**Product**
An all-wheel-drive robotic lawn mower for private gardens.

**Who needs it and why**
- Owners of large, hilly lawns who don't want to bury a boundary wire.
- Two-wheel-drive robots slip on their slopes.

**What it must do**
- Keep a 3,000 m² lawn mown: the whole area within 24 hours, recharging by itself.
- Mow for 2 hours on a charge.
- Cut a swath of at least 300 mm.
- Set the cut from the phone, from 25 to 90 mm, and ride over bumps without scalping.
- Climb 30 degrees.
- Find its way and see obstacles without a wire.
- Run into a tree at working speed without damage.

**Limits**
- Length 840 mm, width 560 mm (garden gates), height 320 mm (under shrubs).
- Mass 17 kg, so that one person can carry it.

**Environment**
- Outdoors all season: rain, sun, wet grass, air up to 45 °C.
- IP45; owners will hose it down.

**Safety**
- EN 50636-2-107.
- The blades stand within 2 s of a press on the stop control, a lift or a tip-over.
- Lifting it by any outer edge must count as a lift.

**Must mate with**
- Our charging dock: two contacts 111 mm apart, 168 mm above the ground, 21 V and 5 A.

**Business**
- 20,000 a year.
- Works cost at most €550, for a shop price under €2,000.
- Processes and suppliers are open.

---

**What the slope asks**

At 17 kg the mower weighs 167 N. On 30 degrees, 83 N pulls it back, and rolling in grass adds about 14 N, so the wheels must push with 97 N. Two front wheels of 230 mm with 4.5 N m each give 2 × 4.5 / 0.115 = 78 N, which is too little. A driven rear wheel of 150 mm with 4.2 N m adds 56 N and makes 134 N. Grip says the same. The front wheels carry about two thirds of the weight, so alone they would need a friction of 0.87 even before the slope shifts weight off them. With every wheel driven, 0.58 plus the rolling drag is enough.

**Three wheels, not four**

Four driven wheels need a fourth motor and gearbox, and either skid on the turf in turns or need a second steered wheel. Three wheels always stand on the ground, and the cost aim settles it. The two front wheels are fixed in direction. The rear wheel steers 100 degrees each way, so the mower can turn about the middle of its front axle. The wheelbase is 420 mm.

**Two discs in a short space**

Between the trough that holds the front drives and the sweep of the rear wheel lie about 300 mm. One disc for the bare 300 mm swath needs a guard 316 mm long. Two discs whose blades reach 90 mm, set 170 mm apart across and 75 mm staggered, cut 350 mm under a guard 271 mm long. The stagger matters: side by side at that pitch, the blade circles would overlap by 10 mm. Staggered, the spindles are 186 mm apart and the circles clear each other.

Each disc sits directly on a 70 W motor at 2,800 rpm. Three blades swing freely on shoulder screws and fold back from a stone. A comb with gaps of 8 mm lies under the outer end of each disc to keep fingers out.

**Setting and floating the deck**

Upright slides would have to stay clean in wet grass over the whole stroke. Two arms of 150 mm, 30 mm apart, form a parallelogram instead. It keeps the deck level and turns on 6 mm pins in plastic bushes. A cross pin 38 mm behind the arms' pivots rests on a bronze nut, so 80 mm at the deck takes only 24.6 mm at the nut. The deck weighs about 1.9 kg, and at the worst lever of 4.0 the nut carries 19 × 4.0 = 76 N against a rated 200 N. The M10 x 1.5 screw locks itself. Over a bump the pin lifts off the nut and the deck rides up.

**Front drives and wheels**

Each 40 W planetary gear motor lies in the trough along the axle. The wheel shaft is stainless, 12 mm, in two 6001 bearings in a die-cast housing. If one wheel drops off a kerb with three times the mower's weight, 500 N act 27 mm outside the outer bearing. With 16 mm between the bearings, that bearing takes 500 × (1 + 27/16) = 1,340 N, against a static rating near 2,400 N. The shaft sees about 80 MPa against a yield strength of 190 MPa; fatigue at its circlip groove is to be worked out.

**Steering and rear wheel**

The rear wheel is a bought, sealed hub motor in a die-cast fork. On the level it carries 56 N. With full grip at half the tyre's width, turning it takes 56 × 0.03 = 1.7 N m. A worm motor of 1.2 N m through 18 and 54 teeth gives 3.3 N m after losses, and the worm holds the angle without a brake.

The kingpin is hollow, 20 mm with a 12 mm bore, because the motor's lead runs up through it. A side force of 150 N at the ground bends it with 28.5 N m at the lower bearing, which makes 42 MPa of the same 190 MPa.

**A shell that feels hands and trees**

Any edge that a hand can take must count, so flank, skirts and bumper all hang on the shell. The shell stands on four sprung posts and can rise 6 mm; magnets and Hall sensors see it. The flank's flange lies 12.5 mm under the chassis wall: 6 mm for the rise and 6.5 mm for the shell's bending. Only after that does the flange carry the mower.

The bumper moves 10 mm. Its sensors are to trip in the first 4 mm, and rubber buffers are to take the rest. At 0.72 m/s and 17 kg the energy is 4.4 J, or 730 N on average over 6 mm. The carrier therefore leads the blow into the chassis ledge and, at the corners, through hollow braces into the trough.

**Battery, heat and water**

Twenty 18650 cells, five in series and four in parallel, hold 18 V × 10 Ah = 180 Wh. On top of the chassis floor, at 179 mm, the 72 mm pack would stand higher than the mower's back, and with an antenna above it little of the 320 mm would be left. It hangs ahead of the axle instead, where its weight also loads the front wheels.

The main board lies in a closed tub under a lid with a silicone seal squeezed from 3 to 2.3 mm. The computer's heat leaves through a finned casting in the floor, and the disc motors' heat through finned cups. Sensor boards outside the tub are potted.

Two cameras 58 mm apart and a depth sensor look forward. The satellite antenna looks up through a plastic dome, the mower's highest point. A bought computing module with Wi-Fi and Bluetooth takes the cutting height from the phone.

**Materials and processes at 20,000 a year**

A €60,000 mould costs €3 a piece in its first year, so the cost aim favours moulding. Shell, flank and antenna cap are ASA, which stands the sun; chassis, lid and deck are PP-GF30; arms, discs and steering gear are PA6-GF30. All PP in the sun needs UV-stabilised grades. This asks for draft, even walls near 3 mm and rounded roots. Drive housings, fork and heat parts are die-cast A380. Hubs, pinion and nut are sintered. Wheel shafts, kingpin and lead screw are turned from bar.

**Cables, assembly and service**

The rear lead lies in a flat coil over the steering gear, which winds and unwinds with the wheel. The deck's leads hang in bows long enough for the lowest cut. The shell's leads have plugs and slack, so it can be lifted off.

Drives, steering, deck and electronics go into the tub first, then lid, battery and bumper carrier. The dressed shell follows, then the flank with its skirts, and the wheels last. A blade changes with one screw, a front drive with four once its wheel is off and its lead is unplugged under the lid, and the battery comes out through a hatch below.

**Check against the brief**

- **Area:** to be tested, as it rests on the run time. 0.35 × 0.72 m/s × 7,200 s gives 1,800 m² a charge at best. With a quarter lost to turns and overlap, three runs and two charges take about 11 hours.
- **Two hours' mowing:** to be tested. 180 Wh at an average of 90 W gives just 2 hours, with no reserve for ageing; the discs alone draw more than that in heavy growth. Before release the pack therefore needs 3.5 Ah cells of the same size, which cost more and charge longer: 252 Wh gives 2.8 hours at 90 W, and still 2.2 hours with a fifth of the capacity gone. Over two hours those last 202 Wh give 101 W, which leaves 11 W to hold the wheel brakes open; whether that is enough is to be checked.
- **Swath:** met, 350 mm against 300 mm.
- **Cutting height:** met, 20 to 100 mm against 25 to 90 mm; setting it from the phone and the deck's ride over bumps are to be tested, and at a 90 mm cut it has only 10 mm left to rise.
- **Slope:** met for force, 134 N against 97 N; grip on wet grass to be tested.
- **Finding its way and seeing obstacles without a wire:** to be tested.
- **Size:** met, 761 x 503 x 281 mm, over the wheel covers and the dome, within 840 x 560 x 320 mm.
- **Mass:** to be weighed. The estimate is 15 kg against 17 kg, without the wheel brakes and the larger cells.
- **IP45:** to be tested.
- **Heat at 45 °C:** to be tested. The motor drivers give off their heat inside the closed tub, and how warm it gets must be worked out first. Common 18650 cells charge only up to 45 °C, so the pack needs cells rated higher or must wait to cool.
- **Blade stop:** to be tested; the estimate is 1.2 s against 2 s.
- **Lift and the rest of EN 50636-2-107:** to be tested.
- **Collision:** to be tested. The peak force will be well above the 730 N average. At about 3 MPa each buffer takes 3 × 177 × 6² / (2 × 15) = 640 N mm, so four take 2.5 J of the 4.4 J and the bumper strikes its stops. It needs larger or harder buffers, and carrier and ledge reckoned for the peak.
- **Dock:** met for place, contact blades 111 mm apart and bare at 168 mm. The dock's 21 V would just fill five cells, so the charging diode's drop, which shortens each run, must be worked out.
- **Cost:** not costed; every part must be priced against the €550. Three drives instead of four, moulded structure and sintered hubs serve it.

One danger has to go before release: the drives brake only electrically, so a stopped mower can creep on a steep slope and run into someone. All three need brakes that hold it on 30 degrees without current, which add cost and mass and draw power while it drives; whether they fit behind the front motors and in the rear hub is still to be checked. The model doesn't have these brakes yet, and its battery is still the 10 Ah pack without the 3.5 Ah cells. One trade-off remains. Round the tail, a slit of up to 7 mm shows between flank and chassis, which the shell's lift needs.

design.py (build123d, millimetres) builds the pieces and their assembly, and ends with product, the parts list, where each made piece names the folder of its shop programs. Its other words: bodies: what moves as one, the first standing still; joins: how the copies of a body hold; joints: a tree, each at 0 in the pose drawn; stops: copies that meet at the end of a range; loops: pins that close a linkage; couples: gears, screws, belts and cables; rolls: how it runs on the floor; springs: their two ends; cables: drawn only; order: each copy with the way it comes from, and how far; show: about six seconds of the product at work; along: threaded on before the wire is fixed; bends: pressed aside as the other moves; yearly: how many are made in a year; spec: the ratings, loads, sizes and flows of such a product; drives: what moves each axis. Part 1 of 4:

FILE: design.py
"""Three-wheel, all-wheel-drive robotic lawn mower. +x is its left side, the nose points to -y, the origin lies under the front axle."""

import math
from functools import cache

from build123d import *


# ---------------------------------------------------------------- axes
AXLE_Z, WHEEL_R = 115, 115
KINGPIN_Y, REAR_R, REAR_W = 420, 75, 60
STEER = 100  # degrees each way
CUT, CUT_LOW, CUT_HIGH = 60, 20, 100  # the height as set, and its limits
SPINDLES = [(85, 160), (-85, 235)]  # with blades that reach 90, a swath of 350
BUMP, SHELL_RISE, KEY_TRAVEL = 10, 6, 3
SIDES = (1, -1)
DRAFT, SHUT_OFF = 1, 4  # degrees: of walls, and of steps in a mould's parting
COVE, ROOT = 1.5, 0.8  # radii of the mouldings' inside corners: between walls, and at the roots of ribs and bosses

# ---------------------------------------------------------------- outer skin
SKIN = 2.8
NOSE_RIM, SIDE_RIM, ARCH_R = 121, 188, 121
ARCH_TOP_R, ARCH_KINK, ARCH_TAIL = 125, [(-108, 167), (-99, 191)], [(196, 110), (220, 77), (300, 77)]  # above its kink (y, z) the arch is wider; its tail (x, y) is cut off aslant
# A row of the back, from the middle outward: y, crown height, then (x, z) of shoulder, chamfer foot, valley, mid-wing and wing tip.
BACK = [
    (-232, 142, (62, 141), (76, 140.3), (215, 127), (235, 126), (255, 127)),
    (-198, 156, (65, 154.6), (78, 153.8), (211, 139), (233, 139), (255, 143)),
    (-166, 169.5, (68, 167.7), (81, 166.5), (202, 151), (228, 157), (255, 173)),
    (-135, 182, (71, 179.5), (87, 176.5), (180, 165), (212, 186), (255, 229)),
    (-103, 193, (74, 190), (93, 187), (151, 179), (188, 210), (255, 281)),
    (-70, 204, (77, 200), (98, 195.5), (131, 192), (188, 235), (255, 292)),
    (-35, 214, (80, 210), (104, 204), (129, 203), (188, 249), (255, 300)),
    (0, 222, (83, 218), (110, 211), (129, 212), (188, 255), (255, 299)),
    (35, 229, (86, 225), (116, 217.5), (131, 217), (188, 254), (255, 280)),
    (70, 235, (89, 230), (122, 222.5), (135, 219), (188, 247), (255, 234)),
    (105, 239, (92, 234), (127, 226.5), (142, 213), (188, 226), (255, 170)),
    (140, 242, (94, 237), (130, 229), (157, 192), (192, 187), (255, 132)),
    (178, 244, (96, 239), (132, 231), (167, 176), (200, 161), (255, 128)),
    (220, 245, (97, 240), (132, 232), (167, 176), (200, 158), (255, 130)),
    (265, 246, (97, 241), (132, 233), (167, 176), (200, 158), (255, 130)),
    (310, 246, (97, 241), (132, 233), (167, 176), (200, 158), (255, 130)),
    (355, 246, (97, 241), (132, 233), (167, 176), (200, 158), (255, 130)),
    (398, 245, (96, 240.5), (131, 233), (167, 176), (200, 158), (255, 130)),
    (435, 244, (95, 239.5), (130, 232.5), (164, 176), (198, 158), (255, 130)),
    (468, 242.5, (87, 238.5), (123, 231.5), (150, 176), (190, 158), (255, 130)),
    (496, 241, (70, 238), (106, 230.5), (125, 176), (175, 158), (255, 130)),
    (524, 239, (42, 237), (72, 229.5), (86, 176), (150, 158), (255, 130)),
]
VALLEY_FILL = {70: (0.5, -0.5), 105: (1.5, -1.5), 140: (1.5, -2)}  # by row: behind the arches, where the valley is steep, its inside lies this much further (x, z), so that the wall stays whole
# A row of the brow, which wraps the nose and the wheel arches: x, its (y, z) from the rim up and over, and where the tail ends.
BROW = [
    (0, [(-216, 100), (-215, 121), (-212, 150), (-196, 200), (-160, 245), (-100, 278), (0, 298), (60, 298), (130, 290)], 516),
    (65, [(-210, 100), (-209, 121), (-206, 150), (-190, 198), (-153, 241), (-96, 272), (0, 291), (60, 291), (130, 283)], 514),
    (118, [(-196, 100), (-194, 121), (-190, 152), (-171, 195), (-138, 233), (-87, 261), (0, 279), (60, 278), (130, 268)], 506),
    (158, [(-179, 100), (-176, 121), (-166, 153), (-147, 190), (-119, 223), (-73, 250), (0, 267), (58, 263), (128, 248)], 496),
    (188, [(-164, 100), (-160, 121), (-147, 150), (-126, 183), (-101, 213), (-60, 241), (0, 256), (55, 250), (120, 228)], 486),
    (207, [(-152, 100), (-148, 121), (-135, 148), (-116, 180), (-93, 208), (-55, 236), (0, 250), (53, 244), (115, 219)], 479),
    (224, [(-136, 100), (-133, 121), (-122, 147), (-106, 177), (-85, 203), (-51, 230), (0, 245), (51, 239), (110, 212)], 472),
    (240, [(-114, 100), (-112, 121), (-106, 146), (-95, 174), (-77, 198), (-47, 224), (0, 239), (48, 233), (105, 205)], 465),
]
CHEEK = [(239, 90), (237, 166), (222, 196), (220, 310)]  # (x, z) of the arches' side faces
BAY = [(47, -168, 4), (62.5, -76, 150), (66, 112, 4)]  # half of the camera's recess
BAY_Z, NECK_Z, NECK_R = 198, 226, 64
BAY_FLOOR = [(-175, 169), (-117, 184), (-74, BAY_Z), (24, BAY_Z), (72, NECK_Z), (220, NECK_Z)]
CONSOLE = [(34, 226, 8), (80, 256, 10), (86, 363, 4)]  # half of the pocket for panel and stop key
CONSOLE_Z = 232
INSERT = [(94, -99, 1), (127, -73, 9), (127.5, 5, 60), (124, 52, 0.8), (111, -4, 200)]
LAMP = [(76, 127, 7), (186, 126, 30), (206, 141, 3), (201, 183, 0.8), (181, 154, 40), (74, 145.5, 7)]  # (x, z)
CONTACT_X, CONTACT_Y = 55.5, -179
CAP_Y, CAP_R, CAP_RIM, DOME_RIM, HOOD_RIM = 140, 75, 261.5, 273.5, 233
RAIN_X, RAIN_Y, RAIN_Z = 13, 472, 244
RAIN_BASE = (22, 9)  # half of the oval under the electrodes

# ---------------------------------------------------------------- screw bosses: outside, pilot, clearance
LARGE, SMALL = (9, 3.3, 4.6), (6.4, 2.3, 3.3)  # for tapping screws of 4.2 and 2.9
FINE_DRAFT = 0.6  # ribs, bosses and core pins
FOAM, FOAM_GAP = 3, 2  # a foam gasket, free and between the faces that its collars keep apart
GROOVE = 1.5  # the depth for an O-ring of 2
VESTIGE = 0.6  # the room for what is left of a gate

# ---------------------------------------------------------------- what the shell carries
# Flank, skirts and bumper hang on the shell too, so that every edge that a hand can take lifts the shell off its four sensors.
POSTS, POST_SEATS = [(128, -132), (120, 445)], [128, 176]  # the shell's posts, and the faces under their towers
TOWER, PLUNGER_D, GUIDE_HOLES = 24, 12, [(13, 13), (13, 15.5)]  # the front guides place the shell; those behind are slots, in which it grows when warm
PILLARS, PILLAR_D, FLANK_PLAY = [(181, 120), (138, 410)], 14, 2  # the flank's, which stand up to the shell's side rim
HANGER_SCREWS, HANGER_Z = (-165, -137), 148  # the y of a bumper hanger's screws, and its top
LAMP_BOARD, LAMP_BOARD_Z, LAMP_TURN, LAMP_HOLES, LAMP_COVER = (131, -157), 138.6, 24, 36, 9
CAMERA_Y, CAMERA_Z, CAMERA_WALL, LENS_X, LENS_Z, DEPTH_Z = -62, 201, 2.2, 29, 224, 246
CAMERA_FEET, HOOD_FEET = [(30, -45), (30, 8)], [(52, 84)]
BEZEL_SCREWS, BEZEL_THREAD = [(50.5, 208), (48, 250)], 9
CAP_FEET, ANTENNA_FEET, ANTENNA_Z, GATE_POST, GATE_Z = 44, 21, 244, (0, 45), 257
PANEL_FEET, KEYPAD_FEET, KEYPAD_Z, PANEL_Z = [(66, 274), (66, 314)], [(48, 262), (48, 312)], 240, 250.5
KEYS, KEYPAD_PEGS = [(x, 270) for x in (-27, -9, 9, 27)], [(41.2, 287)]
KEYPAD_LEADS = {"main": (3, 259), "rain": (-30, 262), "stop": (7, 313)}
KEY_Y, KEY_STEM, KEY_GUIDE, KEY_SEAT = 345, 55, 244, 249
HALL_REACH, SENSOR_CAP = 9.5, 6.2  # from a Hall board's screw to its sensor; the height of its cap
KEY_MAGNET, KEY_MAGNET_Z = (41, KEY_Y), 246  # one in each half, since the key can rock
STOP_SENSOR, STOP_SENSOR_Z = (KEY_MAGNET[0] - HALL_REACH, KEY_Y), CONSOLE_Z + 3
DRAINS = [(74, KEY_Y), (28, 240)]  # in the floor of the console's pocket
LEAD_HOLES = {"camera": (0, -46), "antenna": (0, CAP_Y), "keypad": (0, 258)}

# ---------------------------------------------------------------- chassis
WALL, FLOOR, LID_Z, ROOF_Z, KEEL_Z, LEDGE_Z = 3, 176, 186, 217, 74, 125
WAIST = [(157, -39), (157, 513, 105)]
WAIST_Z, WAIST_Y = 156, 35.6  # where the outer wall ends below, and ahead: at the trough
SHELL_FLEX = 6.5  # the room in which the shell bends before it rises, when a hand lifts a skirt
FLANGE_Z = WAIST_Z - SHELL_RISE - SHELL_FLEX  # the top of the flank's flange, which meets that wall only after a lift sensor has tripped
SEAL = [(138, -37, 3), (138, 352, 30), (90, 412, 40), (90, 484, 30)]
LID_HOLES, HARNESS_HOLES, BREATHER = [(-112, 3), (103, 255), (-103, 255)], [(75, 0), (-75, 0)], (0, 320)  # the first for camera, antenna and keypad
LID_SCREWS = [(35, -45.5), (100, -45.5), *((146.5, y) for y in range(-32, 340, 90)), (120.5, 387.5), (98.5, 456), (45, 492.5)]
SKIRT_SCREWS, TAIL_SCREWS = [(180, 160), (180, 270), (180, 380)], [(145.5, 473.5), (25, 508)]
SKIRT_Z, SKIRT_FOOT, SKIRT_SEAM = 131, 48, 412
HATCH_SCREWS, CARRIER_SCREWS = [(114, -90), (114, -48), (48, -104.5), (48, -3.5)], [(35, -109), (95, -109)]
BUMPER_Z, GUIDE_X, PEG_X, CARRIER_Y, GUIDE_Y, GUIDE_LONG = 109, 70, 42, -158, -184, 40
PEG_Y, BUMPER_END = -180, -131  # the pegs carry the magnets, which touch nothing; the ends stay 3 off the tyres' studs when a corner is struck
BUFFER, BUFFER_GAP = 15, 4  # rubber, as wide as long; the bumper's sensors trip in the gap, and the buffers take the blow
ANVILS = [(0, 24, -176), (156, 191, -132)]  # the carrier's faces behind the buffers: from x, to x, y
BUFFERS, END_STOPS = [(14, ANVILS[0][2]), (180, ANVILS[1][2])], [(0, ANVILS[0][2]), (163, ANVILS[1][2]), (-163, ANVILS[1][2])]
LEDGE_Y, LEDGE_RIBS = -116, (20, 95)  # the carrier's back bears on the ledge and its ribs
BRACE_X, BRACE_Y = (132.5, 140.5), -38  # the end of the brace behind each of its corner boxes, which bears on the trough's corner
BUMP_SENSOR, LIFT_SENSORS, HOME_SENSOR = (PEG_X, -149), [(x - 17.5 - HALL_REACH, y) for x, y in POSTS], (9, 208)
BUMP_SENSOR_Z, LIFT_SENSOR_Z, HOME_SENSOR_Z = BUMPER_Z + 8, [z - SHELL_RISE - 3 for z in POST_SEATS], FLOOR + 6
SENSOR_LEADS, REAR_SENSOR_LEAD = [(PEG_X, -124), (76, -129.5)], (68, POSTS[1][1])
MAIN_AT, MAIN_SIZE, MAIN_Z = (0, 194), (200, 160), 189
MAIN_HOLES = [(x, y) for x in (-94, 0, 94) for y in (-74, 74)] + [(-56, -40), (56, -8)]
COMPUTER_AT, COMPUTER_HOLES = (0, 312), [(40, -23), (40, 23)]
DECK_LEADS = [(112, 296), (-112, 100)]
PLUGS = {"battery": (24, 124), "charge": (44, 124), "lift": (-28, 121), "left harness": (68, 120), "right harness": (-66, 120), "left drive": (90, 146), "front disc": (90, 222),
         "right drive": (-90, 140), "rear disc": (-90, 184), "rear wheel": (-90, 228), "steering": (48, 267), "home": (24, 262), "keypad": (0, 250), "computer": (-22, 267), "encoder": (-48, 268),
         "left rear lift": (72, 268), "right rear lift": (-72, 268)}
POWER_MOUTH, POWER_TAIL, POWER_Z = 10.4, 18.4, MAIN_Z + 5.4  # the power plugs lie flat: from their pins to the socket's mouth and to the wires, and the height of these
SOCKET_AT, SOCKET_Z, SOCKET_SCREWS, CHIMNEY = (0, -25), 153, [(12.5, 0)], 33  # the battery's socket, an XT60E, with room for a finger on each side
CELL_PITCH, CELL_BAY, PACK_AT, PACK_Z = 20, 18.8, (0, -67.2), KEEL_Z - FOAM_GAP  # the bay takes the largest 18650 cell of IEC 60086

# ---------------------------------------------------------------- front drive and wheel, along the axle from the middle
MOUNT_X, MOUNT_PCD, GEARBOX_PCD, MOUNT_GROOVE = 154, 56, 35, 48.4
BEARINGS_X, HOUSING_X, HUB_X, WEB_X, SHAFT_D = (175, 191), 208, 210, 226, 12
TYRE_X, RIM_X, RIM_R, TREAD_R = (198, 245.5), 248, 103.5, 107
STUDS, STUD_ROWS, PADDLE_X = 18, (235, 222.5), (200, 215)
RIM_KEYS, RIM_KEY = 24, 1.5  # the ribs under the tyre and their height
SPOKES, SPOKE_START, HOOK_R = 5, 140, 78  # the cover's hooks

# ---------------------------------------------------------------- steering
MODULE, GEAR_TEETH, PINION_TEETH, GEAR_Z = 1.25, 54, 18, (212, 219)
PINION_X = MODULE * (GEAR_TEETH + PINION_TEETH) / 2
KINGPIN_Z, KINGPIN_BEARINGS, SHELF_Z = (165, 222), (186, 202), 206
KINGPIN_RING, KINGPIN_WIDE, STEERING_HUB = 42, 8, 47.6  # bearings 16004, and the hub round them
LEAD_GRIP, COIL_Z = (-26, -32), 230  # the rear motor's lead lies in a flat coil over the gear, and is held there
STEERING_FEET, ENCODER_AT, ENCODER_Z = [(-38, -28), (-38, 28), (18, -39), (48, 27)], (-42, 0), 219.8
WORM_HOLES = [(x, y) for x in (-25, 8) for y in (-9, 9)]
FORK_X, CROWN_Z, STOP_R = 34, 168, 20.5

# ---------------------------------------------------------------- deck and lift
ARM, ARM_GAP, PIVOT_Y, PIVOT_Z, DECK_PIVOT = 150, 30, 50, 130, 35  # the lower pivots: on the chassis, and over the blades
ARM_HALF, CHEEK_X, PIN_D, PIVOT_BORE, SPRING_X = 6, (16, 20), 6, 6.1, -35
SCREW_Y, LIFT_PIN_Y, LEAD, SCREW_Z, THRUST_Z = 76, 88, 1.5, (111.5, 175), 160
BRACKET_SCREWS, BRACKET_PINS = [(46, 59.5), (46, 100)], [(35, 100)]
GUARD_R, GUARD_RIM, GUARD_Z, SEAT_Z = 98, -4, 12, 29  # over the blades
CUP = [(32, -32, 31), (32, 44, 10)]
CUP_SCREWS, SPINDLE_PCD, HUB_PCD = [(38, 14), (-38, 14), (0, -38)], 40, 30
BLADE, BLADE_EYE, BLADE_R, DISC_R = (35, 18, 0.7), 11.5, 66, 76
COMB_BARS, COMB_Z, COMB_ARC, COMB_LUGS = range(42, 87, 11), (-10, -5), 66, (-55, 0, 55)  # the finger guard under the outer end of each disc: gaps of 8


def arm_angle(cut):
    return math.degrees(math.asin((cut + DECK_PIVOT - PIVOT_Z) / ARM))


def lift_pin_z(cut):
    """The height at which the nut's cross pin carries the upper arm."""
    a = math.radians(arm_angle(cut))
    return PIVOT_Z + ARM_GAP + (LIFT_PIN_Y - PIVOT_Y) * math.tan(a) - (ARM_HALF + PIN_D / 2) / math.cos(a)


NUT_Z = (-PIN_D / 2 - 10, -PIN_D / 2)  # the nut, under the pin that it carries
SCREW_CLIP_Z = lift_pin_z(CUT_LOW) + NUT_Z[0]
TOWER_Y = PIVOT_Y + ARM * math.cos(math.radians(arm_angle(CUT)))


# ---------------------------------------------------------------- shapes that many pieces use
def outline(points, grow=0.0):
    """A closed wire through corners (x, y, radius), set out by grow."""
    pts = [Vector(p[0], p[1]) for p in points]
    turn = math.copysign(1, sum(a.cross(b).Z for a, b in zip(pts, pts[1:] + pts[:1])))
    corners = []
    for k, here in enumerate(pts):
        a, b = (here - pts[k - 1]).normalized(), (pts[(k + 1) % len(pts)] - here).normalized()
        tip = here + Vector(a.Y + b.Y, -a.X - b.X) * (turn * grow / (1 + a.dot(b)))
        if len(points[k]) < 3 or not points[k][2]:
            corners.append([tip])
            continue
        r = max(points[k][2] + grow * turn * math.copysign(1, a.cross(b).Z), 0.3)
        half = math.acos(a.dot(b)) / 2
        corners.append([tip - a * (r * math.tan(half)), tip + (b - a).normalized() * (r / math.cos(half) - r), tip + b * (r * math.tan(half))])
    edges = []
    for one, after in zip(corners, corners[1:] + corners[:1]):
        edges += [Edge.make_three_point_arc(*one)] if len(one) == 3 else []
        edges.append(Edge.make_line(one[-1], after[0]))
    return Wire(edges)


def rect(x0, x1, y0, y1, r=0):
    return [(x0, y0, r), (x1, y0, r), (x1, y1, r), (x0, y1, r)]


def both(half):
    """An outline from its +x half."""
    return [*half, *((-p[0], *p[1:]) for p in half[::-1] if p[0])]


def tiers(*rings, on=Plane.XY):
    """A ruled solid through rings (corners, height, grow)."""
    return Solid.make_loft([on.offset(z).location * outline(points, grow) for points, z, grow in rings], ruled=True)


def pad(points, z0, z1, grow=0.0, draft=DRAFT, on=Plane.XY):
    """An outline raised from z0 to z1, narrowing by its draft."""
    if not draft:
        return Solid.extrude(Face(on.offset(z0).location * outline(points, grow)), on.z_dir * (z1 - z0))
    return tiers((points, z0, grow), (points, z1, grow - abs(z1 - z0) * math.tan(math.radians(draft))), on=on)


def block(x0, x1, y0, y1, z0, z1):
    return Solid.make_box(abs(x1 - x0), abs(y1 - y0), abs(z1 - z0), Plane((min(x0, x1), min(y0, y1), min(z0, z1))))


def post(d, z0, z1, at=(0, 0), draft=DRAFT, on=Plane.XY):
    """A round boss or core pin, d across at z0, narrowing toward z1."""
    base = Plane(on.from_local_coords((*at, z0)), x_dir=on.x_dir, z_dir=on.z_dir * math.copysign(1, z1 - z0))
    if not draft:
        return Solid.make_cylinder(d / 2, abs(z1 - z0), base)
    return Solid.make_cone(d / 2, d / 2 - abs(z1 - z0) * math.tan(math.radians(draft)), abs(z1 - z0), base)


def rod(d, z0, z1, at=(0, 0), on=Plane.XY):
    return post(d, z0, z1, at, 0, on)


def rib(a, b, z0, z1, root=2.0, draft=FINE_DRAFT):
    """A straight rib from a to b, root thick at z0."""
    n = Vector(b[1] - a[1], a[0] - b[0]).normalized() * (root / 2)
    return pad([(p[0] + k * n.X, p[1] + k * n.Y) for p, k in ((a, 1), (b, 1), (b, -1), (a, -1))], z0, z1, draft=draft)


def gusset(a, b, z0, z1, root, toe=4):
    """A rib along y from a to b at z0, which slopes from b to z1 at a, and ends in a toe at both."""
    side = [(a[1], z0), (b[1], z0), (b[1], z0 + math.copysign(toe, z1 - z0)), (a[1] + toe, z1), (a[1], z1)]
    return (rib(a, b, z0, z1, root) & pad(side, a[0] - root, a[0] + root, 0, 0, ALONG_X)).solid()


def bosses(spots, root, tip, d=LARGE[0], on=Plane.XY):
    """Bosses that are d across at their tips."""
    return [post(d + 2 * abs(tip - root) * math.tan(math.radians(FINE_DRAFT)), root, tip, at, FINE_DRAFT, on) for at in spots]


def pilots(spots, mouth, floor, d=LARGE[1], on=Plane.XY):
    return [post(d, mouth, floor, at, FINE_DRAFT, on) for at in spots]


def holes(spots, z0, z1, d=LARGE[2], on=Plane.XY):
    return [rod(d, z0, z1, at, on) for at in spots]


def fence(at, way, root, tip, long=20, off=9.6):
    """A rib that keeps a Hall board, or its cap, from turning about its screw at; way points from the screw to the rib."""
    middle, half = Vector(at) + Vector(way) * off, Vector(way[1], way[0]) * (long / 2)
    return rib(tuple(middle - half)[:2], tuple(middle + half)[:2], root, tip, 1.8)


def lead_in(d, mouth, way, at=(0, 0), size=0.8):
    """The cone at the mouth of a bore d, which runs up (1) or down (-1) from there."""
    return post(d + 2 * size * math.tan(math.radians(30)), mouth, mouth + way * (size + 0.5), at, 30)


def turned(profile):
    """A solid of revolution about z, from corners (radius, z)."""
    return Solid.revolve(Face(Plane.XZ.location * outline(profile)), 360, Axis.Z)


def polar(r, angle, at=(0, 0)):
    return at[0] + r * math.cos(math.radians(angle)), at[1] + r * math.sin(math.radians(angle))


def pairs(points):
    return [(s * x, y) for x, y in points for s in SIDES]


def circle_of(r, count, start=0, at=(0, 0)):
    return [polar(r, start + k * 360 / count, at) for k in range(count)]


def shifted(points, by):
    return [(x + by[0], y + by[1]) for x, y in points]


def sided(points, side):
    return [(side * p[0], *p[1:]) for p in points]


def flatted(d, flat, z0, z1, flats=1):
    """A round with one or two flats, which lie flat from its axis on the x sides."""
    return (rod(d, z0, z1) & block(-flat if flats == 2 else -d, flat, -d, d, z0, z1)).solid()


def level(shape, z):
    """The edges that lie flat at the height z."""
    return [edge for edge in shape.edges() if all(abs((edge @ t).Z - z) < 0.001 for t in (0, 0.4, 1))]


def rounded(body, z, r):
    """A body with its edges at the height z rounded."""
    return body.fillet(r, level(body, z))


def corners(shape, z=None, way=1, least=30):
    """The edges at which a shape's faces meet in an inside (1) or outside (-1) corner of so many degrees: all, or those at the height z."""
    sides = {edge: [] for edge in (shape.edges() if z is None else level(shape, z))}
    for face in shape.faces():
        for edge in face.edges():
            if edge in sides:
                sides[edge].append((face.normal_at(edge @ 0.5), edge % 0.5))
    return [edge for edge, ((normal, along), *others) in sides.items() if others and way * others[0][0].cross(normal).dot(along) > math.sin(math.radians(least))]


def within(edges, x=(0, 300), y=(-300, 600), z=(-20, 300)):
    """The edges whose middles lie between these limits, on either side of the mower."""
    return [edge for edge in edges if all(low <= v <= high for v, (low, high) in zip((abs((edge @ 0.5).X), (edge @ 0.5).Y, (edge @ 0.5).Z), (x, y, z)))]


def coved(room, r, low):
    """A moulding's hollow, with the corners between its walls and its roof, over the height low, rounded."""
    return room.fillet(r, [edge for edge in within(corners(room, way=-1, least=50), z=(low, 300)) if not standing([edge])])


def standing(edges):
    return [edge for edge in edges if abs((edge % 0.5).Z) > 0.9]


def hexagon(flats, z0, z1):
    return pad(circle_of(flats / math.sqrt(3), 6), z0, z1, 0, 0)


ALONG_X, ALONG_Y = Plane.YZ, Plane.XZ  # sketches (y, z) raised toward +x, and (x, z) raised toward the nose


def sunk(rows, depth, breaks):
    """Rows of points, each in a plane of its own, moved depth under the skin that they span; mitred at the creases in breaks."""
    out = []
    for i, row in enumerate(rows):
        square, moved = Vector(0, 0, 1).cross(row[-1] - row[0]).normalized(), []
        for k, p in enumerate(row):
            run = rows[min(i + 1, len(rows) - 1)][k] - rows[max(i - 1, 0)][k]
            run *= math.copysign(1, run.dot(square))
            before, after = row[max(k - 1, 0)], row[min(k + 1, len(row) - 1)]
            ways = [p - before, after - p] if k in breaks and 0 < k < len(row) - 1 else [(p - before).normalized() + (after - p).normalized() if 0 < k < len(row) - 1 else after - before]
            normals = [square.cross(w).normalized() for w in ways]
            deep = [depth * math.hypot(1, n.dot(run) / run.dot(square)) for n in normals]
            shift = (normals[0] + normals[-1]) * (sum(deep) / len(deep) / (1 + normals[0].dot(normals[-1])))
            moved.append(p + shift)
        out.append(moved)
    return out


def lofted(rows, depth, breaks):
    """The solid under a skin through rows of points, with creases at the indices in breaks."""
    wires, ends = [], [0, *breaks, len(rows[0]) - 1]
    for row in sunk(rows, depth, breaks):
        runs = [row[a:b + 1] for a, b in zip(ends, ends[1:])]
        feet = [row[-1], Vector(row[-1].X, row[-1].Y, 80 - depth), Vector(row[0].X, row[0].Y, 80 - depth), row[0]]
        wires.append(Wire([*(Edge.make_spline(r, parameters=list(range(len(r)))) if len(r) > 2 else Edge.make_line(*r) for r in runs), *map(Edge.make_line, feet, feet[1:])]))
    return Solid.make_loft(wires)


@cache
def back(depth=0.0):
    rows = []
    for y, crown, shoulder, foot, valley, *wing in BACK:
        side = [shoulder, foot, [at + fill * depth / SKIN for at, fill in zip(valley, VALLEY_FILL.get(y, (0, 0)))], *wing]
        rows.append([*(Vector(-x, y, z) for x, z in side[::-1]), Vector(0, y, crown), *(Vector(x, y, z) for x, z in side)])
    return lofted(rows, depth, (2, 3, 4, 6, 7, 8))


@cache
def brow(depth=0.0):
    half = [(x, [*arch, (tail - 62, 264), (tail - 4, 218), (tail + 4, 100)]) for x, arch, tail in BROW]
    return lofted([[Vector(s * x, y, z) for y, z in row] for s, run in ((-1, half[:0:-1]), (1, half)) for x, row in run], depth, (8, 9, 10))


@cache
def bay(depth=0.0, play=0.0, cove=0.0):
    """The recess in which camera and antenna stand, depth larger all round and play narrower, with a cove round its floor."""
    floor = pad([*BAY_FLOOR, (220, 300), (-175, 300)], -90, 90, depth, 0, ALONG_X)
    walls = pad(both(BAY), 270, 150, depth - play + 2.5, 3).fuse(post(2 * (NECK_R + 2 + depth - play), 270, 150, (0, CAP_Y), 2))
    recess = (walls & floor).solid()
    floor_edges = [edge for face in recess.faces() if face.normal_at().Z < -0.7 for edge in face.edges()]
    return recess.fillet(cove, [edge for edge in floor_edges if floor_edges.count(edge) == 1]) if cove else recess


@cache
def form(depth=0.0):
    """All that lies under the shell's outside, or depth further in."""
    body = (back(depth) & brow(depth)).solid() & pad(both([(240, 60), *CHEEK]), -600, 300, -depth, 0, ALONG_Y)
    return body.solid().cut(bay(depth, cove=0 if depth else COVE), rounded(pad(both(CONSOLE), CONSOLE_Z - depth, 270, depth + ROOT / 2, -1), CONSOLE_Z - depth, ROOT + depth)).solid()


def under_rim():
    """What the shell's lower edge leaves open: below the nose, the arches and the sides, and the notch for the bumper."""
    return [block(-300, 300, -300, 600, 40, NOSE_RIM), block(-300, 300, 20, 600, 40, SIDE_RIM), pad(both([(87, 112), (62, 131, 4)]), 170, 300, 0, 0, ALONG_Y),
            *(arch(s) for s in SIDES)]


def arch(side):
    inner, (low, kink), tail = ARCH_TAIL[0][0], ARCH_KINK, sided([*ARCH_TAIL, (300, 140), (ARCH_TAIL[0][0], 140)], side)
    top = rod(2 * ARCH_TOP_R, side * inner, side * 300, (0, AXLE_Z), ALONG_X) & pad([low, kink, (kink[0], 260), (110, 260), (110, low[1])], side * inner, side * 300, 0, 0, ALONG_X)
    return rod(2 * ARCH_R, side * inner, side * 300, (0, AXLE_Z), ALONG_X).fuse(top, pad(tail, 180, 260, 2.5, SHUT_OFF)).solid()  # the tail's cut leans


# ---------------------------------------------------------------- shell and what it carries
def lamp_window(side, grow=0.0):
    return pad(sided(LAMP, side), 110, 300, grow, 0, ALONG_Y)


def insert_window(side, grow=0.0):
    return pad(sided(INSERT, side), 170, 260, grow, 0)


def contact_slot(grow=0.0):
    return rect(-4.5 - grow, 4.5 + grow, -19 - grow, 19 + grow, 2 + grow)


def lamp_screws(side):
    return sided([polar(k * LAMP_HOLES, LAMP_TURN, LAMP_BOARD) for k in SIDES], side)


def shell_room():
    """The room under the skin, with its creases rounded; the shoulders' creases fade toward the nose, and need a radius only behind the camera."""
    behind = pad(both([(100, 216), (100, 70), (150, 70), (150, 216), (300, 216), (300, 600)]), 0, 300, 0, 0)
    front, rear = form(SKIN).cut(behind).solid(), (form(SKIN) & behind).solid()

    def creases(half, low):
        edges = within(corners(half, way=-1, least=40), x=(0, 230), z=(low, 300))
        return [edge for edge in edges if not standing([edge]) and behind.shell().distance_to(edge @ 0.5) > 1]
    return front.fillet(COVE, creases(front, 140)).fuse(rear.fillet(COVE, creases(rear, 205))).solid()


def make_shell():
    keys, rain, cap = pairs([(KEY_STEM, KEY_Y)]), pairs([(RAIN_X, RAIN_Y)]), circle_of(CAP_FEET, 3, 30, (0, CAP_Y))
    lamps, seats = lamp_screws(1) + lamp_screws(-1), [(at, z + TOWER) for spot, z in zip(POSTS, POST_SEATS) for at in pairs([spot])]
    sensors, hangers, pillars, lamp_z = pairs([STOP_SENSOR]), pairs([(GUIDE_X, y) for y in HANGER_SCREWS]), pairs(PILLARS), LAMP_BOARD_Z - BOARD + LAMP_COVER
    hung = [*bosses(lamps, 175, lamp_z, SMALL[0]), *bosses(sensors, 231, 225, SMALL[0]), *bosses(rain, 241, RAIN_Z - 5.5, 10), *bosses(hangers, 185, HANGER_Z)]
    for (x, y), z, reach in [*((*seat, 9.5) for seat in seats), *((at, SIDE_RIM, PILLAR_D / 2) for at in pillars)]:
        star = rib((x - reach, y), (x + reach, y), z + 42, z, 2.2).fuse(rib((x, y - reach), (x, y + reach), z + 42, z, 2.2), *bosses([(x, y)], z + 42, z)).solid()
        hung.append(star.fillet(ROOT, corners(star)))
    with BuildPart() as shell:
        add(form())
        add(shell_room().cut(*hung), mode=Mode.SUBTRACT)
        add(under_rim(), mode=Mode.SUBTRACT)
        # the post under the antenna clocks its base and takes the gate
        add([*bosses(shifted([GATE_POST], (0, CAP_Y)), NECK_Z - 1, GATE_Z, 4), *bosses(sensors, 231, STOP_SENSOR_Z, SMALL[0]), *bosses(keys, 231, KEY_GUIDE, 9.5),
             *(fence(at, (0, 1), 231, STOP_SENSOR_Z + 2) for at in sensors), pad(rect(-RAIN_BASE[0], RAIN_BASE[0], RAIN_Y - RAIN_BASE[1], RAIN_Y + RAIN_BASE[1], RAIN_BASE[1] - 0.5), RAIN_Z - 3, RAIN_Z, draft=20)])
        add([*(lamp_window(s).cut(*hung[:len(lamps)]) for s in SIDES), *(insert_window(s) for s in SIDES), *(Pos(s * CONTACT_X, CONTACT_Y) * pad(contact_slot(), 145, 180, 0, 0) for s in SIDES),
             *holes(pairs(CAMERA_FEET), 190, 205), *holes(pairs(HOOD_FEET) + cap, 220, 230), *holes(pairs(PANEL_FEET), 227, 235), *pilots(keys, KEY_GUIDE, 227, 7), *holes(rain, 236, 250, 4.3),
             *holes(LEAD_HOLES.values(), 190, 234, 12), *holes(pairs(DRAINS), 227, 235, 6), *pilots(sensors, STOP_SENSOR_Z, 226.5, SMALL[1]), *pilots(lamps, lamp_z, lamp_z + 8.5, SMALL[1]),
             *((pilot & form(SKIN - 0.3)).solid() for pilot in pilots(hangers, HANGER_Z, 185) + pilots(pillars, SIDE_RIM, 230)), *(hole for (at, z), deep in zip(seats, (16, 16, 27, 27)) for hole in pilots([at], z, z + deep))], mode=Mode.SUBTRACT)
        fillet(within(corners(shell), x=(120, 140), y=(-30, 30), z=(205, 220)), COVE)  # the valleys beside the arches, which carry the flank
    return shell.part


@cache
def make_insert_left():
    with BuildPart() as insert:
        add(insert_window(1, -0.2) & back(0.8))
        add(insert_window(1, 3.5) & back(SKIN + 0.2))  # the flange that is bonded under the bonnet
        add(back(SKIN + 1.4), mode=Mode.SUBTRACT)
    return insert.part


def make_insert_right():
    with BuildPart() as insert:
        add(mirror(make_insert_left(), Plane.YZ, mode=Mode.PRIVATE))
    return insert.part


LAMP_SWEEP = Matrix([[1, 0, 0, 0], [0.5, 1, 0.5, -314], [0, 0, 1, 0], [0, 0, 0, 1]])  # lays the lens's drafted edge along the brow
LAMP_RELIEF = [(167, 156), (184.5, 158.6), (188, 168), (188, 172), (167, 172)]  # (x, z): blunts the lens where it runs in under the bonnet


@cache
def make_headlight_left():
    with BuildPart() as lens:
        add(tiers((LAMP, -14, -0.1), (LAMP, 14, -0.48), on=ALONG_Y).transform_geometry(LAMP_SWEEP) & brow(0.4))
        add(lamp_window(1, 2.5) & brow(SKIN + 0.2))  # the flange that is bonded behind the brow
        add(brow(SKIN + 1.5), mode=Mode.SUBTRACT)
        add(back(SKIN + 0.5), mode=Mode.INTERSECT)
        add(pad(LAMP_RELIEF, 110, 300, 0, 0, ALONG_Y), mode=Mode.SUBTRACT)
    return lens.part


def make_headlight_right():
    with BuildPart() as lens:
        add(mirror(make_headlight_left(), Plane.YZ, mode=Mode.PRIVATE))
    return lens.part


BONNET_Z, BONNET_SLOPE = 163.1, 0.42  # the bonnet at the middle of a charging contact


def contact_layer(low, high):
    """A slab along the bonnet's slope at a charging contact."""
    return pad([(y, y * BONNET_SLOPE + z) for y, z in ((-30, low), (30, low), (30, high), (-30, high))], -20, 20, 0, 0, ALONG_X)


def make_contact_holder():
    with BuildPart() as holder:
        add(pad(contact_slot(), -15, 20, 0, FINE_DRAFT) & contact_layer(-4, 0.7))
        add(pad(contact_slot(2), -25, 20, 0, 0) & contact_layer(-5.2, -3.5))
        add(BLADE_IN_HOLDER * make_charging_blade(), mode=Mode.SUBTRACT)
    return holder.part


CONTACT_SHEET, CONTACT_TAB = 1.2, 9.5 / 2  # its tail is a push-on tab 9.5 x 1.2 of IEC 61210
CONTACT_BLADE = [(-12, -12, 1), (-CONTACT_TAB, -12, 1), (-CONTACT_TAB, -24, 1.5), (CONTACT_TAB, -24, 1.5), (CONTACT_TAB, -6, 1), (12, -6, 1), (12, 7, 3), (1, 11, 7), (-12, 2, 4)]  # about the bonnet at the slot's middle
CONTACT_EYE, CONTACT_EYE_D = (0, -18.5), 2
BLADE_IN_HOLDER = Pos(-CONTACT_SHEET / 2, 0) * ALONG_X.location


def make_charging_blade():
    with BuildPart() as blade:
        add(pad(CONTACT_BLADE, 0, CONTACT_SHEET, 0, 0))
        with Locations(CONTACT_EYE):
            Hole(CONTACT_EYE_D / 2)
    return blade.part


def tray_front():
    return pad(rect(-70, 70, -117, 130), 170, 260, 0, 0) & pad(both([(55, -116, 12), (90, -60), (90, 130)]), 170, 260, 0, 0)


def make_camera_tray():
    with BuildPart() as tray:
        add(bay(0, 0.2, COVE))
        add(bay(-2, 0.2, 1), mode=Mode.SUBTRACT)
        add(back(0.4), mode=Mode.INTERSECT)
        add(tray_front(), mode=Mode.INTERSECT)
        for x, y in CAMERA_FEET:
            add(bosses(pairs([(x, y)]), BAY_Z + 1, camera_floor(y - 5), 10))
        add([rod(2 * NECK_R + 6, 200, 260, (0, CAP_Y)), *holes(pairs(CAMERA_FEET), 190, 210), *holes(pairs(HOOD_FEET), 220, 235), *holes([LEAD_HOLES["camera"]], 190, 210, 15)], mode=Mode.SUBTRACT)
    return tray.part


def camera_floor(y):
    return CAMERA_Z + (y - CAMERA_Y) * math.tan(math.radians(DRAFT))


def camera_box(depth=0.0, front=0.0):
    """The camera's housing, open toward the nose."""
    def ring(y, floor):
        lean = (y - CAMERA_Y) * math.tan(math.radians(DRAFT))
        return both([(54 - lean, floor, 5), (54 - lean, 240, 8), (51 - lean, 256 - 3 * lean, 6)]), -y, -depth
    return tiers(ring(CAMERA_Y - front, camera_floor(CAMERA_Y - front)), ring(20, camera_floor(20)), ring(52 - depth, 222 - depth * 0.6), on=ALONG_Y)


MODULE_BACK, MODULE_GAP, MODULE_PAD = CAMERA_Y + 8, 1.5, (30, 242)


def make_camera_housing(drilled=True):
    with BuildPart() as housing:
        add(camera_box())
        runs = [rect(24, 36, 195, 208, 2.5), [(45.7, 195), (62, 195), (62, 212.8), (48.3, 212.8), (45.7, 210.2)], [(43.2, 247.8), (45.8, 245.2), (62, 245.2), (62, 265), (43.2, 265)]]  # ribs that take the screws
        bridges = [pad(rect(x - 3.6, x + 3.6, z - 9, 265), -55, -MODULE_BACK - MODULE_GAP, 0, 0.7, ALONG_Y) for x, z in pairs([MODULE_PAD])]  # ribs that carry the module's heat away
        add(camera_box(CAMERA_WALL, 1).cut(*(pad(sided(run, s), -55, -CAMERA_Y + 1, 0, 0.7, ALONG_Y) for run in runs for s in SIDES), *bridges), mode=Mode.SUBTRACT)
        add([pad(rect(y - 1.3, y + 1.3, 207, 236), s * 51.8, s * 57.5, 0, 3, ALONG_X) for s in SIDES for y in range(-54, 18, 6)])  # cooling ribs
        if drilled:
            add([*holes(pairs(BEZEL_SCREWS), -CAMERA_Y, -CAMERA_Y - BEZEL_THREAD, 3, ALONG_Y), *holes(pairs(CAMERA_FEET), 198, 209, 4), *holes([LEAD_HOLES["camera"]], 198, 206, 12)], mode=Mode.SUBTRACT)
    return housing.part


GLASS = [(46, 209, 10), (51, 227, 18), (35, 256.5, 10)]
BEZEL = [(57, 201, 7), (57, 238, 20), (53, 258.7, 8)]
EYES = [(LENS_X, LENS_Z, 15), (-LENS_X, LENS_Z, 15), (-5, DEPTH_Z, 10), (8, DEPTH_Z, 5)]  # two cameras, the depth sensor, its emitter
MODULE_FEET = [(14, 216)]


def make_camera_bezel():
    y, glass = -CAMERA_Y, GLASS
    with BuildPart() as bezel:
        add(pad(both(BEZEL), y, y + 3, on=ALONG_Y))
        add(pad(both(glass), y + 3, y + 9, 2, 3, ALONG_Y).cut(*holes(pairs(BEZEL_SCREWS), y, y + 10, 6.6, ALONG_Y)))
        add([pad(both(glass), y + 9, y + 7, 0.1, 0, ALONG_Y), pad(both(glass), y, y + 4.6, -2.5, 3, ALONG_Y)], mode=Mode.SUBTRACT)
        add(bosses(pairs(MODULE_FEET), y + 5, y - 6, SMALL[0], ALONG_Y))
        add([*(rod(d + 0.4, y, y + 9, (x, z), ALONG_Y) for x, z, d in EYES), *holes(pairs(BEZEL_SCREWS), y, y + 3, SMALL[2], ALONG_Y), *pilots(pairs(MODULE_FEET), y - 6, y + 4, SMALL[1], ALONG_Y)], mode=Mode.SUBTRACT)
    return bezel.part


def make_camera_glass():
    y = -CAMERA_Y + 7
    with BuildPart() as glass:
        add(pad(both(GLASS), y, y + 1.6, 0, 0, ALONG_Y))
        add([rod(d + 0.2, y, y + 2, (x, z), ALONG_Y) for x, z, d in EYES], mode=Mode.SUBTRACT)
    return glass.part


def make_camera_module():
    y = -CAMERA_Y - 6
    with BuildPart() as module:
        add([pad(rect(-41, 41, 211, 252, 5), y - 2, y, 0, 0, ALONG_Y), pad(rect(-9, 9, 222, 244), y - 9, y - 2, 0, 0, ALONG_Y), *(rod(d, y, y + 14.6, (x, z), ALONG_Y) for x, z, d in EYES)])
        add([*holes(pairs(MODULE_FEET), y - 2, y, SMALL[2], ALONG_Y), *(rod(d * 0.62, y + 12.6, y + 15, (x, z), ALONG_Y) for x, z, d in EYES[:2])], mode=Mode.SUBTRACT)
    return module.part


def make_camera_lens():
    with BuildPart() as lens:
        Cylinder(EYES[0][2] * 0.31, 2, align=(Align.CENTER, Align.CENTER, Align.MIN))
        chamfer(lens.edges().sort_by(Axis.Z)[-1], 0.8, 2.5)
    return lens.part


def hood_body(depth=0.0):
    sides = pad(both([(66, 215), (64.5, 247, 12), (54, 272)]), -130, 100, -depth, 0, ALONG_Y)
    return (sides & pad([(-90, 200), (125, 200), (125, 231), (64, 260.5, 6), (0, 267, 400), (-60, 266, 25), (-90, 256)], -80, 80, -depth, 0, ALONG_X)).solid()


def under_hood():
    """What the hood's lower edge and visor leave open; the visor's edge leans 4 degrees"""
    return pad([(-100, 190), (135, 190), (135, 241), (62, 236), (58, 243), (-52, HOOD_RIM), (-66, HOOD_RIM, 4), (-79, 252), (-81, 280), (-100, 280)], -90, 90, 0, 0, ALONG_X)


def make_camera_hood():
    with BuildPart() as hood:
        add(hood_body())
        add([coved(hood_body(2.4), 1.2, HOOD_RIM), under_hood(), rod(2 * NECK_R + 2, 200, 280, (0, CAP_Y)), block(-80, 80, 101, 140, 200, 280)], mode=Mode.SUBTRACT)
        add([(b & hood_body(1.2)).solid() for b in bosses(pairs(HOOD_FEET), 262, NECK_Z + 2)])
        add(pilots(pairs(HOOD_FEET), NECK_Z + 2, 247), mode=Mode.SUBTRACT)
    return hood.part


def make_antenna_base():
    feet, posts, floor = circle_of(CAP_FEET, 3, 30), pairs([(ANTENNA_FEET, ANTENNA_FEET), (ANTENNA_FEET, -ANTENNA_FEET)]), NECK_Z + 2.5
    with BuildPart() as base:
        add(rounded(post(2 * NECK_R, 262, NECK_Z), NECK_Z, COVE + 2.5))
        add(rounded(post(2 * NECK_R - 5, 262, floor), floor, COVE), mode=Mode.SUBTRACT)
        add([*bosses(feet, NECK_Z + 2, 245, 10), *bosses(posts, NECK_Z + 2, ANTENNA_Z, SMALL[0])])
        fillet(corners(base, floor), ROOT)
        add([*pilots(feet, 245, NECK_Z, 5), *pilots(posts, ANTENNA_Z, floor, SMALL[1]), *holes([GATE_POST], 220, 235, 5), rod(12, 220, 235)], mode=Mode.SUBTRACT)
    return base.part


DOME_R, DOME_FLANGE, CAP_BORE = 54.5, (56.7, DOME_RIM - 2.2), 57  # the O-ring lies round the dome on its flange (radius, underside), and the cap ring's bore squeezes it
CAP_LEAD, CAP_LEAD_ANGLE = (274.4, 271), 20  # the bore's lead-in for the O-ring, from z to z, to ISO 3601-2


def make_cap_ring():
    mouth = CAP_BORE + (CAP_LEAD[0] - CAP_LEAD[1]) * math.tan(math.radians(CAP_LEAD_ANGLE))
    with BuildPart() as ring:
        add(turned([(CAP_R, CAP_RIM), (CAP_R - 0.2, 269, 1.5), (CAP_BORE - 0.02, 275.5), (CAP_BORE, CAP_LEAD[0], 1.5), (mouth, CAP_LEAD[1], 1), (59.7, 270, COVE), (59.9, 260), (61.3, 260), (61.35, 262), (NECK_R - 0.6, 262),
                    (NECK_R - 0.4, 270.6, 1.2), (CAP_R - 2.5, 267.4, 1.2), (CAP_R - 2.4, CAP_RIM)]))
    return ring.part

def make_antenna_dome():
    feet, (flange, under) = circle_of(CAP_FEET, 3, 30), DOME_FLANGE
    with BuildPart() as dome:
        with BuildSketch(Plane.XZ):
            with BuildLine():
                Polyline((DOME_R - 0.05, 276.2), (DOME_R, DOME_RIM), (flange - 0.05, DOME_RIM), (flange, under), (52, under), (51.95, 274.2))
                TangentArc((0, 278.6), (51.95, 274.2), tangent=(1, 0))
                Line((0, 278.6), (0, 281))
                TangentArc((0, 281), (DOME_R - 0.05, 276.2), tangent=(1, 0))
            make_face()
        revolve(axis=Axis.Z)
        fillet(corners(dome, 274.2), 1.2)
        fillet(corners(dome, DOME_RIM) + level(dome, 276.2), 0.5)
        add(bosses(feet, 276.5, 245))
        add(pilots(feet, 245, 274), mode=Mode.SUBTRACT)
    return dome.part


def make_antenna():
    with BuildPart() as antenna:
        add([pad(rect(-25, 25, -25, 25, 3), 0, 1.6, 0, 0), pad(rect(-17, 17, -17, 17, 4), 1.6, 8, 0, 0), block(-12, 12, -12, 12, -3, 0)])
        with GridLocations(2 * ANTENNA_FEET, 2 * ANTENNA_FEET, 2, 2):
            Hole(SMALL[2] / 2)
    return antenna.part


KEY_WINDOW = rect(-40, 40, 256, 319, 6)


def panel_body(depth=0.0):
    return (pad(both([*CONSOLE[:2], (84, 327, 2 + depth)]), CONSOLE_Z - depth, 255, -0.4 - depth) & pad(both([(95, 200), (95, 245), (52, PANEL_Z)]), -340, -200, -depth, 0, ALONG_Y)).solid()


def lead_notch(rise=0.0):
    """The way of the stop sensors' leads from under the key to under the panel."""
    return pad(rect(-11, 11, 321, 335), CONSOLE_Z + rise, CONSOLE_Z + rise + 8, draft=3)


def make_panel():
    with BuildPart() as panel:
        add(panel_body())
        add(coved(panel_body(2.2), 1.1, CONSOLE_Z).cut(*bosses(pairs(PANEL_FEET), 251, CONSOLE_Z), *bosses(pairs(KEYPAD_FEET), 251, KEYPAD_Z, SMALL[0])), mode=Mode.SUBTRACT)
        add([pad(KEY_WINDOW, 240, 255, 0, 0), *pilots(pairs(PANEL_FEET), CONSOLE_Z, 246), *pilots(pairs(KEYPAD_FEET), KEYPAD_Z, 248.8, SMALL[1]), lead_notch()], mode=Mode.SUBTRACT)
    return panel.part


def make_keypad():
    top = PANEL_Z - 2.2
    with BuildPart() as mat:
        add([pad(KEY_WINDOW, KEYPAD_Z, top, 3), pad(KEY_WINDOW, top, PANEL_Z - 0.3, -0.1)])
        add([pad(KEY_WINDOW, KEYPAD_Z, top - 1.4, -0.5), pad(KEY_WINDOW, top - 1.4, top + 0.2, -2.2), pad(rect(-24, 24, 288, 310, 3), PANEL_Z, PANEL_Z - 0.9)], mode=Mode.SUBTRACT)  # a thin field for the signal lamps
        add([solid for at in KEYS for solid in (post(12, PANEL_Z - 1, PANEL_Z + 0.7, at, 10), post(4, top + 0.5, KEYPAD_Z + 5.5, at))])
        add(pad(KEY_WINDOW, top, top + 0.8, 2.3, 25).cut(pad(KEY_WINDOW, top, top + 0.8, 1.1, -25)))  # the bead that seals against the panel
        add([post(BOARD_HOLE - 0.05, KEYPAD_Z, KEYPAD_Z - 3, at) for at in pairs(KEYPAD_PEGS)])  # they stand in holes of the board
    return mat.part


def key_body(depth=0.0):
    across = pad(both([(90, 200), (90, 250), (60, 254), (51, 260), (0, 262, 400)]), -380, -310, -depth, 0, ALONG_Y)
    r = 3 + depth / 2
    return (tiers((both([(83.5, 328, r), (85, 362.3, r)]), CONSOLE_Z + KEY_TRAVEL - depth, -depth), (both([(81.5, 330, r), (83, 361.4, r)]), 266, -depth)) & across).solid()


def make_stop_key():
    stems, magnets = pairs([(KEY_STEM, KEY_Y)]), pairs([KEY_MAGNET])
    with BuildPart() as key:
        add(key_body())
        seats = [rib((x - dx, y - dy), (x + dx, y + dy), 264, KEY_SEAT, 1.8) for x, y in stems for dx, dy in ((7.5, 0), (0, 7.5))]
        add(coved(key_body(2.2), 1.1, KEY_GUIDE).cut(*seats, *bosses(magnets, 264, KEY_MAGNET_Z, 9.5), *bosses(stems, 264, CONSOLE_Z, 5.9)), mode=Mode.SUBTRACT)
        add(bosses(stems, CONSOLE_Z + 3, CONSOLE_Z - SKIN, 5.85))
        add([*pilots(stems, CONSOLE_Z - SKIN, 250, SMALL[1]), *holes(magnets, KEY_MAGNET_Z, KEY_MAGNET_Z + 3, 6.1), *pilots(magnets, KEY_MAGNET_Z + 3, 257.5, 4.6), lead_notch(KEY_TRAVEL)], mode=Mode.SUBTRACT)
    return key.part


def make_plunger():
    """Screwed under a post of the shell; its spring holds the shell down, its flange ends the shell's rise."""
    r = PLUNGER_D / 2
    with BuildPart() as plunger:
        add(turned([(LARGE[2] / 2, TOWER), (r - 0.5, TOWER), (r - 0.1, TOWER - 0.6), (r + 0.15, -SHELL_RISE), (11, -SHELL_RISE), (11.05, -SHELL_RISE - 2.5), (r - 1.35, -SHELL_RISE - 2.5),
                    (r - 1.65, TOWER - 2.5), (LARGE[2] / 2, TOWER - 2.5)]))
    return plunger.part


# ---------------------------------------------------------------- flank, skirt and bumper
def flank_body(depth=0.0):
    cone = tiers((both([(203, 126), (203, 522, 140)]), SKIRT_Z - depth, -depth * 0.5), (both([(171, 127), (171, 510, 150)]), 166 - depth, -depth * 0.5))
    return (cone & pad(both([(215, 100), (215, 135.3), (150, 170.3)]), -540, -100, -depth, 0, ALONG_Y)).solid()


def waist_well(z0, z1, grow, draft=0):
    return pad(both([(WAIST[0][0], 60), WAIST[1]]), z0, z1, grow, draft)


def make_flank():
    """It hangs on the shell by four hollow pillars, with the screws at their tops, and keeps clear of the chassis."""
    spots, (front, rear), under = pairs(SKIRT_SCREWS + TAIL_SCREWS), (pairs([at]) for at in PILLARS), FLANGE_Z - SKIN
    well = rounded(waist_well(FLANGE_Z, 180, FLANK_PLAY, -1), FLANGE_Z, COVE)
    room = flank_body(SKIN).cut(waist_well(under, 180, FLANK_PLAY + 2.7, -1)).solid()
    with BuildPart() as flank:
        add(flank_body())
        add(well, mode=Mode.SUBTRACT)
        crest = [edge for edge in within(flank.edges(), y=(135, 600), z=(FLANGE_Z + 2, 180)) if well.distance_to(edge @ 0.5) < 0.01 and not standing([edge])]
        fillet(crest, 0.5)  # at the tail it would run out to a feather edge
        add([waist_well(120, 160, -14), room.fillet(ROOT, within(corners(room, way=-1, least=45), x=(0, 165), y=(135, 600), z=(under - 1, 180))).cut(*bosses(spots, 160, SKIRT_Z))], mode=Mode.SUBTRACT)
        for (x, y), s in zip(rear, SIDES):  # a lug with two ribs carries each rear pillar
            ribs = [rib((x - s * 8, y + dy), (s * 205, y + dy), 165, SKIRT_Z + 0.5, 2.4).cut(waist_well(under + 1, 180, FLANK_PLAY + 1)) & flank_body(1.4) for dy in (-8, 8)]
            add([pad(sided(rect(abs(x) - 10, abs(x) + 12, y - 12, y + 12, 3), s), under, FLANGE_Z, 0, 0), *ribs])
        add([*bosses(front, SKIRT_Z, SIDE_RIM, PILLAR_D), *bosses(rear, FLANGE_Z - 1, SIDE_RIM, PILLAR_D)])
        add([*pilots(front, SKIRT_Z, SIDE_RIM - 2.5, PILLAR_D - 3.8), *pilots(rear, under, SIDE_RIM - 2.5, PILLAR_D - 4), *holes(front + rear, SIDE_RIM - 3, SIDE_RIM),
             *((pilot & flank_body(2)).solid() for pilot in pilots(spots, SKIRT_Z, 165))], mode=Mode.SUBTRACT)
    return flank.part


SKIRT_BAND, SKIRT_HEM, SKIRT_STEP = both([(203, 126), (203, 182), (203, 522, 140)]), both([(208, 125), (224, 182), (235, 532, 150)]), (96.5, 103)


def skirt_body(depth=0.0):
    low, high = SKIRT_STEP
    return tiers((SKIRT_HEM, SKIRT_FOOT - depth, 0.9 - depth), (SKIRT_HEM, low - depth, -depth), (SKIRT_BAND, high - depth, 0.8 - depth), (SKIRT_BAND, SKIRT_Z - depth, 0.3 - depth))


def skirt_mouth():
    """Where the grass comes in, between the front wheels; its edges lean, as the mould's halves shut along them"""
    return pad(rect(-192, 192, 100, 140), 40, SKIRT_Z - 2.5, 3, SHUT_OFF)


@cache
def skirt():
    spots = pairs(SKIRT_SCREWS + TAIL_SCREWS)
    return skirt_body().cut(skirt_body(2.5), pad(both([(173, 100), (173, 500, 110)]), 120, 140, 0, 0), skirt_mouth(), *holes(spots, 120, 140))


@cache
def make_side_skirt_left():
    with BuildPart() as side:
        add(skirt())
        add(block(100, 300, 100, SKIRT_SEAM - 0.3, 0, 200), mode=Mode.INTERSECT)
    return side.part


def make_side_skirt_right():
    with BuildPart() as side:
        add(mirror(make_side_skirt_left(), Plane.YZ, mode=Mode.PRIVATE))
    return side.part


def make_rear_skirt():
    with BuildPart() as rear:
        add(skirt())
        add(block(-300, 300, SKIRT_SEAM + 0.3, 600, 0, 200), mode=Mode.INTERSECT)
        add(pad(rect(-8, 8, 518, 530, 2), SKIRT_Z - VESTIGE, SKIRT_Z + 1, 0, -5), mode=Mode.SUBTRACT)  # takes the flank's gate
    return rear.part


BUMPER = [(241, -100), (239, -151, 22), (180, -184, 300), (80, -225, 200), (0, -229, 600)]


def bumper_body(depth=0.0):
    def face(low, grow):
        return both([(260, low), (260, 119.7 + grow), (75, 119.7 + grow), (61, 129.7 + grow)])
    plan = tiers((both(BUMPER), 90, -2.5 - depth), (both(BUMPER), 116.5 - depth * 0.4, -depth), (both(BUMPER), 132 - depth * 0.4, -19 - depth))
    return (plan & tiers((face(95, 0), 120, -depth), (face(101, -1.4), 232, -depth), on=ALONG_Y)).solid()


def behind_bumper(z0=80, z1=140):
    return pad(both([(270, -60), (270, BUMPER_END), (214, BUMPER_END), (170, -161), (80, -198), (0, -202)]), z0, z1, 0, 0)


BUFFER_SEATS = [(x, y - BUFFER_GAP - BUFFER) for x, y in pairs(BUFFERS)]


def make_bumper():
    """Hollow posts stand behind its face: for the inserts of guides, magnets and buffers, and as stops."""
    # the inserts' holes narrow by their draft from the knurl's size
    posts = [(pairs([(GUIDE_X, GUIDE_Y)]), 11, 6), (pairs([(PEG_X, PEG_Y)]) + BUFFER_SEATS, 9.5, 5), ([(x, y - BUMP) for x, y in END_STOPS], 9, 4.6)]
    with BuildPart() as bumper:
        add(bumper_body())
        webs = [pad(rect(x - 1.3, x + 1.3, 90, 135), 232, 160, 0, FINE_DRAFT, ALONG_Y) for x in (-140, -110, -28, 28, 110, 140)]
        seams = [pad(rect(x - 0.6, x + 0.6, -235, -222), 90, 116, 0, 0).cut(pad(both(BUMPER), 89, 117, -2.6, -4.5)) for x in (-78, 78)]
        add([bumper_body(2.5).cut(*webs), behind_bumper(), *seams], mode=Mode.SUBTRACT)
        for spots, outside, bore in posts:
            add([(b & pad(both(BUMPER), 90, 130, -2.6, 0)).solid() for x, y in spots for b in bosses([(x, BUMPER_Z)], 230, -y, outside, ALONG_Y)])
            add([(p & bumper_body(2.5)).solid() for x, y in spots for p in pilots([(x, BUMPER_Z)], -y, 230, bore, ALONG_Y)], mode=Mode.SUBTRACT)
    return bumper.part


HANGER_BACK = GUIDE_Y + GUIDE_LONG  # under the guide's head


def guide_slot():
    """Wider than the guide, so that the bumper can give at one end."""
    return pad(rect(-3.7, 3.7, BUMPER_Z - 3.15, BUMPER_Z + 3.15, 3.1), 1 - CARRIER_Y, -1 - HANGER_BACK, 0, 0, ALONG_Y)


def make_bumper_hanger():
    """It hangs under the bonnet and carries one of the bumper's guides"""
    under, (front, rear) = HANGER_Z - WALL, HANGER_SCREWS
    with BuildPart() as hanger:
        add([pad(rect(-10.5, 10.5, front - 6, rear + 6, 4), under, HANGER_Z), pad(rect(-10, 10, CARRIER_Y - 0.3, HANGER_BACK + 0.3, 1), under, 101, draft=0.5)])
        add([pad(rect(-7.4, 7.4, CARRIER_Y + 2.7, HANGER_BACK - 2.7, 1), 101, under, draft=0.5), guide_slot(), *holes([(0, y) for y in HANGER_SCREWS], under, HANGER_Z)], mode=Mode.SUBTRACT)
    return hanger.part


def make_buffer():
    with BuildPart() as buffer:
        add(turned([(0, -10), (2, -10), (2, 0), (BUFFER / 2, 0), (BUFFER / 2, BUFFER, 1), (0, BUFFER)]))
    return buffer.part


# ---------------------------------------------------------------- chassis
def tower(at, z, hole):
    """The guide of a shell plunger over the face z, and the room in it."""
    (x, y), (wide, long) = at, hole
    guide = rod(wide, z, z + TOWER, at) if wide == long else pad(rect(x - wide / 2, x + wide / 2, y - long / 2, y + long / 2, wide / 2 - 0.1), z, z + TOWER, 0, 0)
    return post(24, z + 1, z + TOWER, at), [post(19, z, z + TOWER - 3, at), guide]


def mount_bore(side, to):
    return post(43.4, side * MOUNT_X, side * to, (0, AXLE_Z), 0.7, ALONG_X)


def drive_mount(side):
    """The boss on the trough's side that carries a front drive."""
    spots = circle_of(MOUNT_PCD / 2, 4, 45, (0, AXLE_Z))
    boss = post(52, side * 137.5, side * MOUNT_X, (0, AXLE_Z), on=ALONG_X).fuse(*bosses(spots, side * 137.5, side * MOUNT_X, 10.5, ALONG_X)).solid()
    return (boss.fillet(COVE, corners(boss)),
            [mount_bore(side, 130), post(MOUNT_GROOVE, side * MOUNT_X, side * (MOUNT_X - GROOVE), (0, AXLE_Z), on=ALONG_X),
             *holes(spots, side * MOUNT_X, side * (MOUNT_X - 8), 5, ALONG_X), *pilots(spots, side * (MOUNT_X - 8), side * 140, 4.4, ALONG_X)])


SOCKET_BODY, PLUG_BODY = rect(-9.3, 9.3, -5.6, 5.6, 1), rect(-7.8, 7.8, -4.1, 4.1, 2)
SINK_WINDOW = rect(-29, 29, -17, 17, 3)


TROUGH, FRONT_WALL = (139.6, 38.4), 135  # half of the trough for the front drives, under the floor; and of its front wall there


def parting_step():
    """What lies over the battery pocket's ledge; its sides lean, and the ends of the trough's front wall with them."""
    return pad(rect(-FRONT_WALL, FRONT_WALL, -200, 0), FLOOR + WALL, LEDGE_Z, draft=SHUT_OFF)
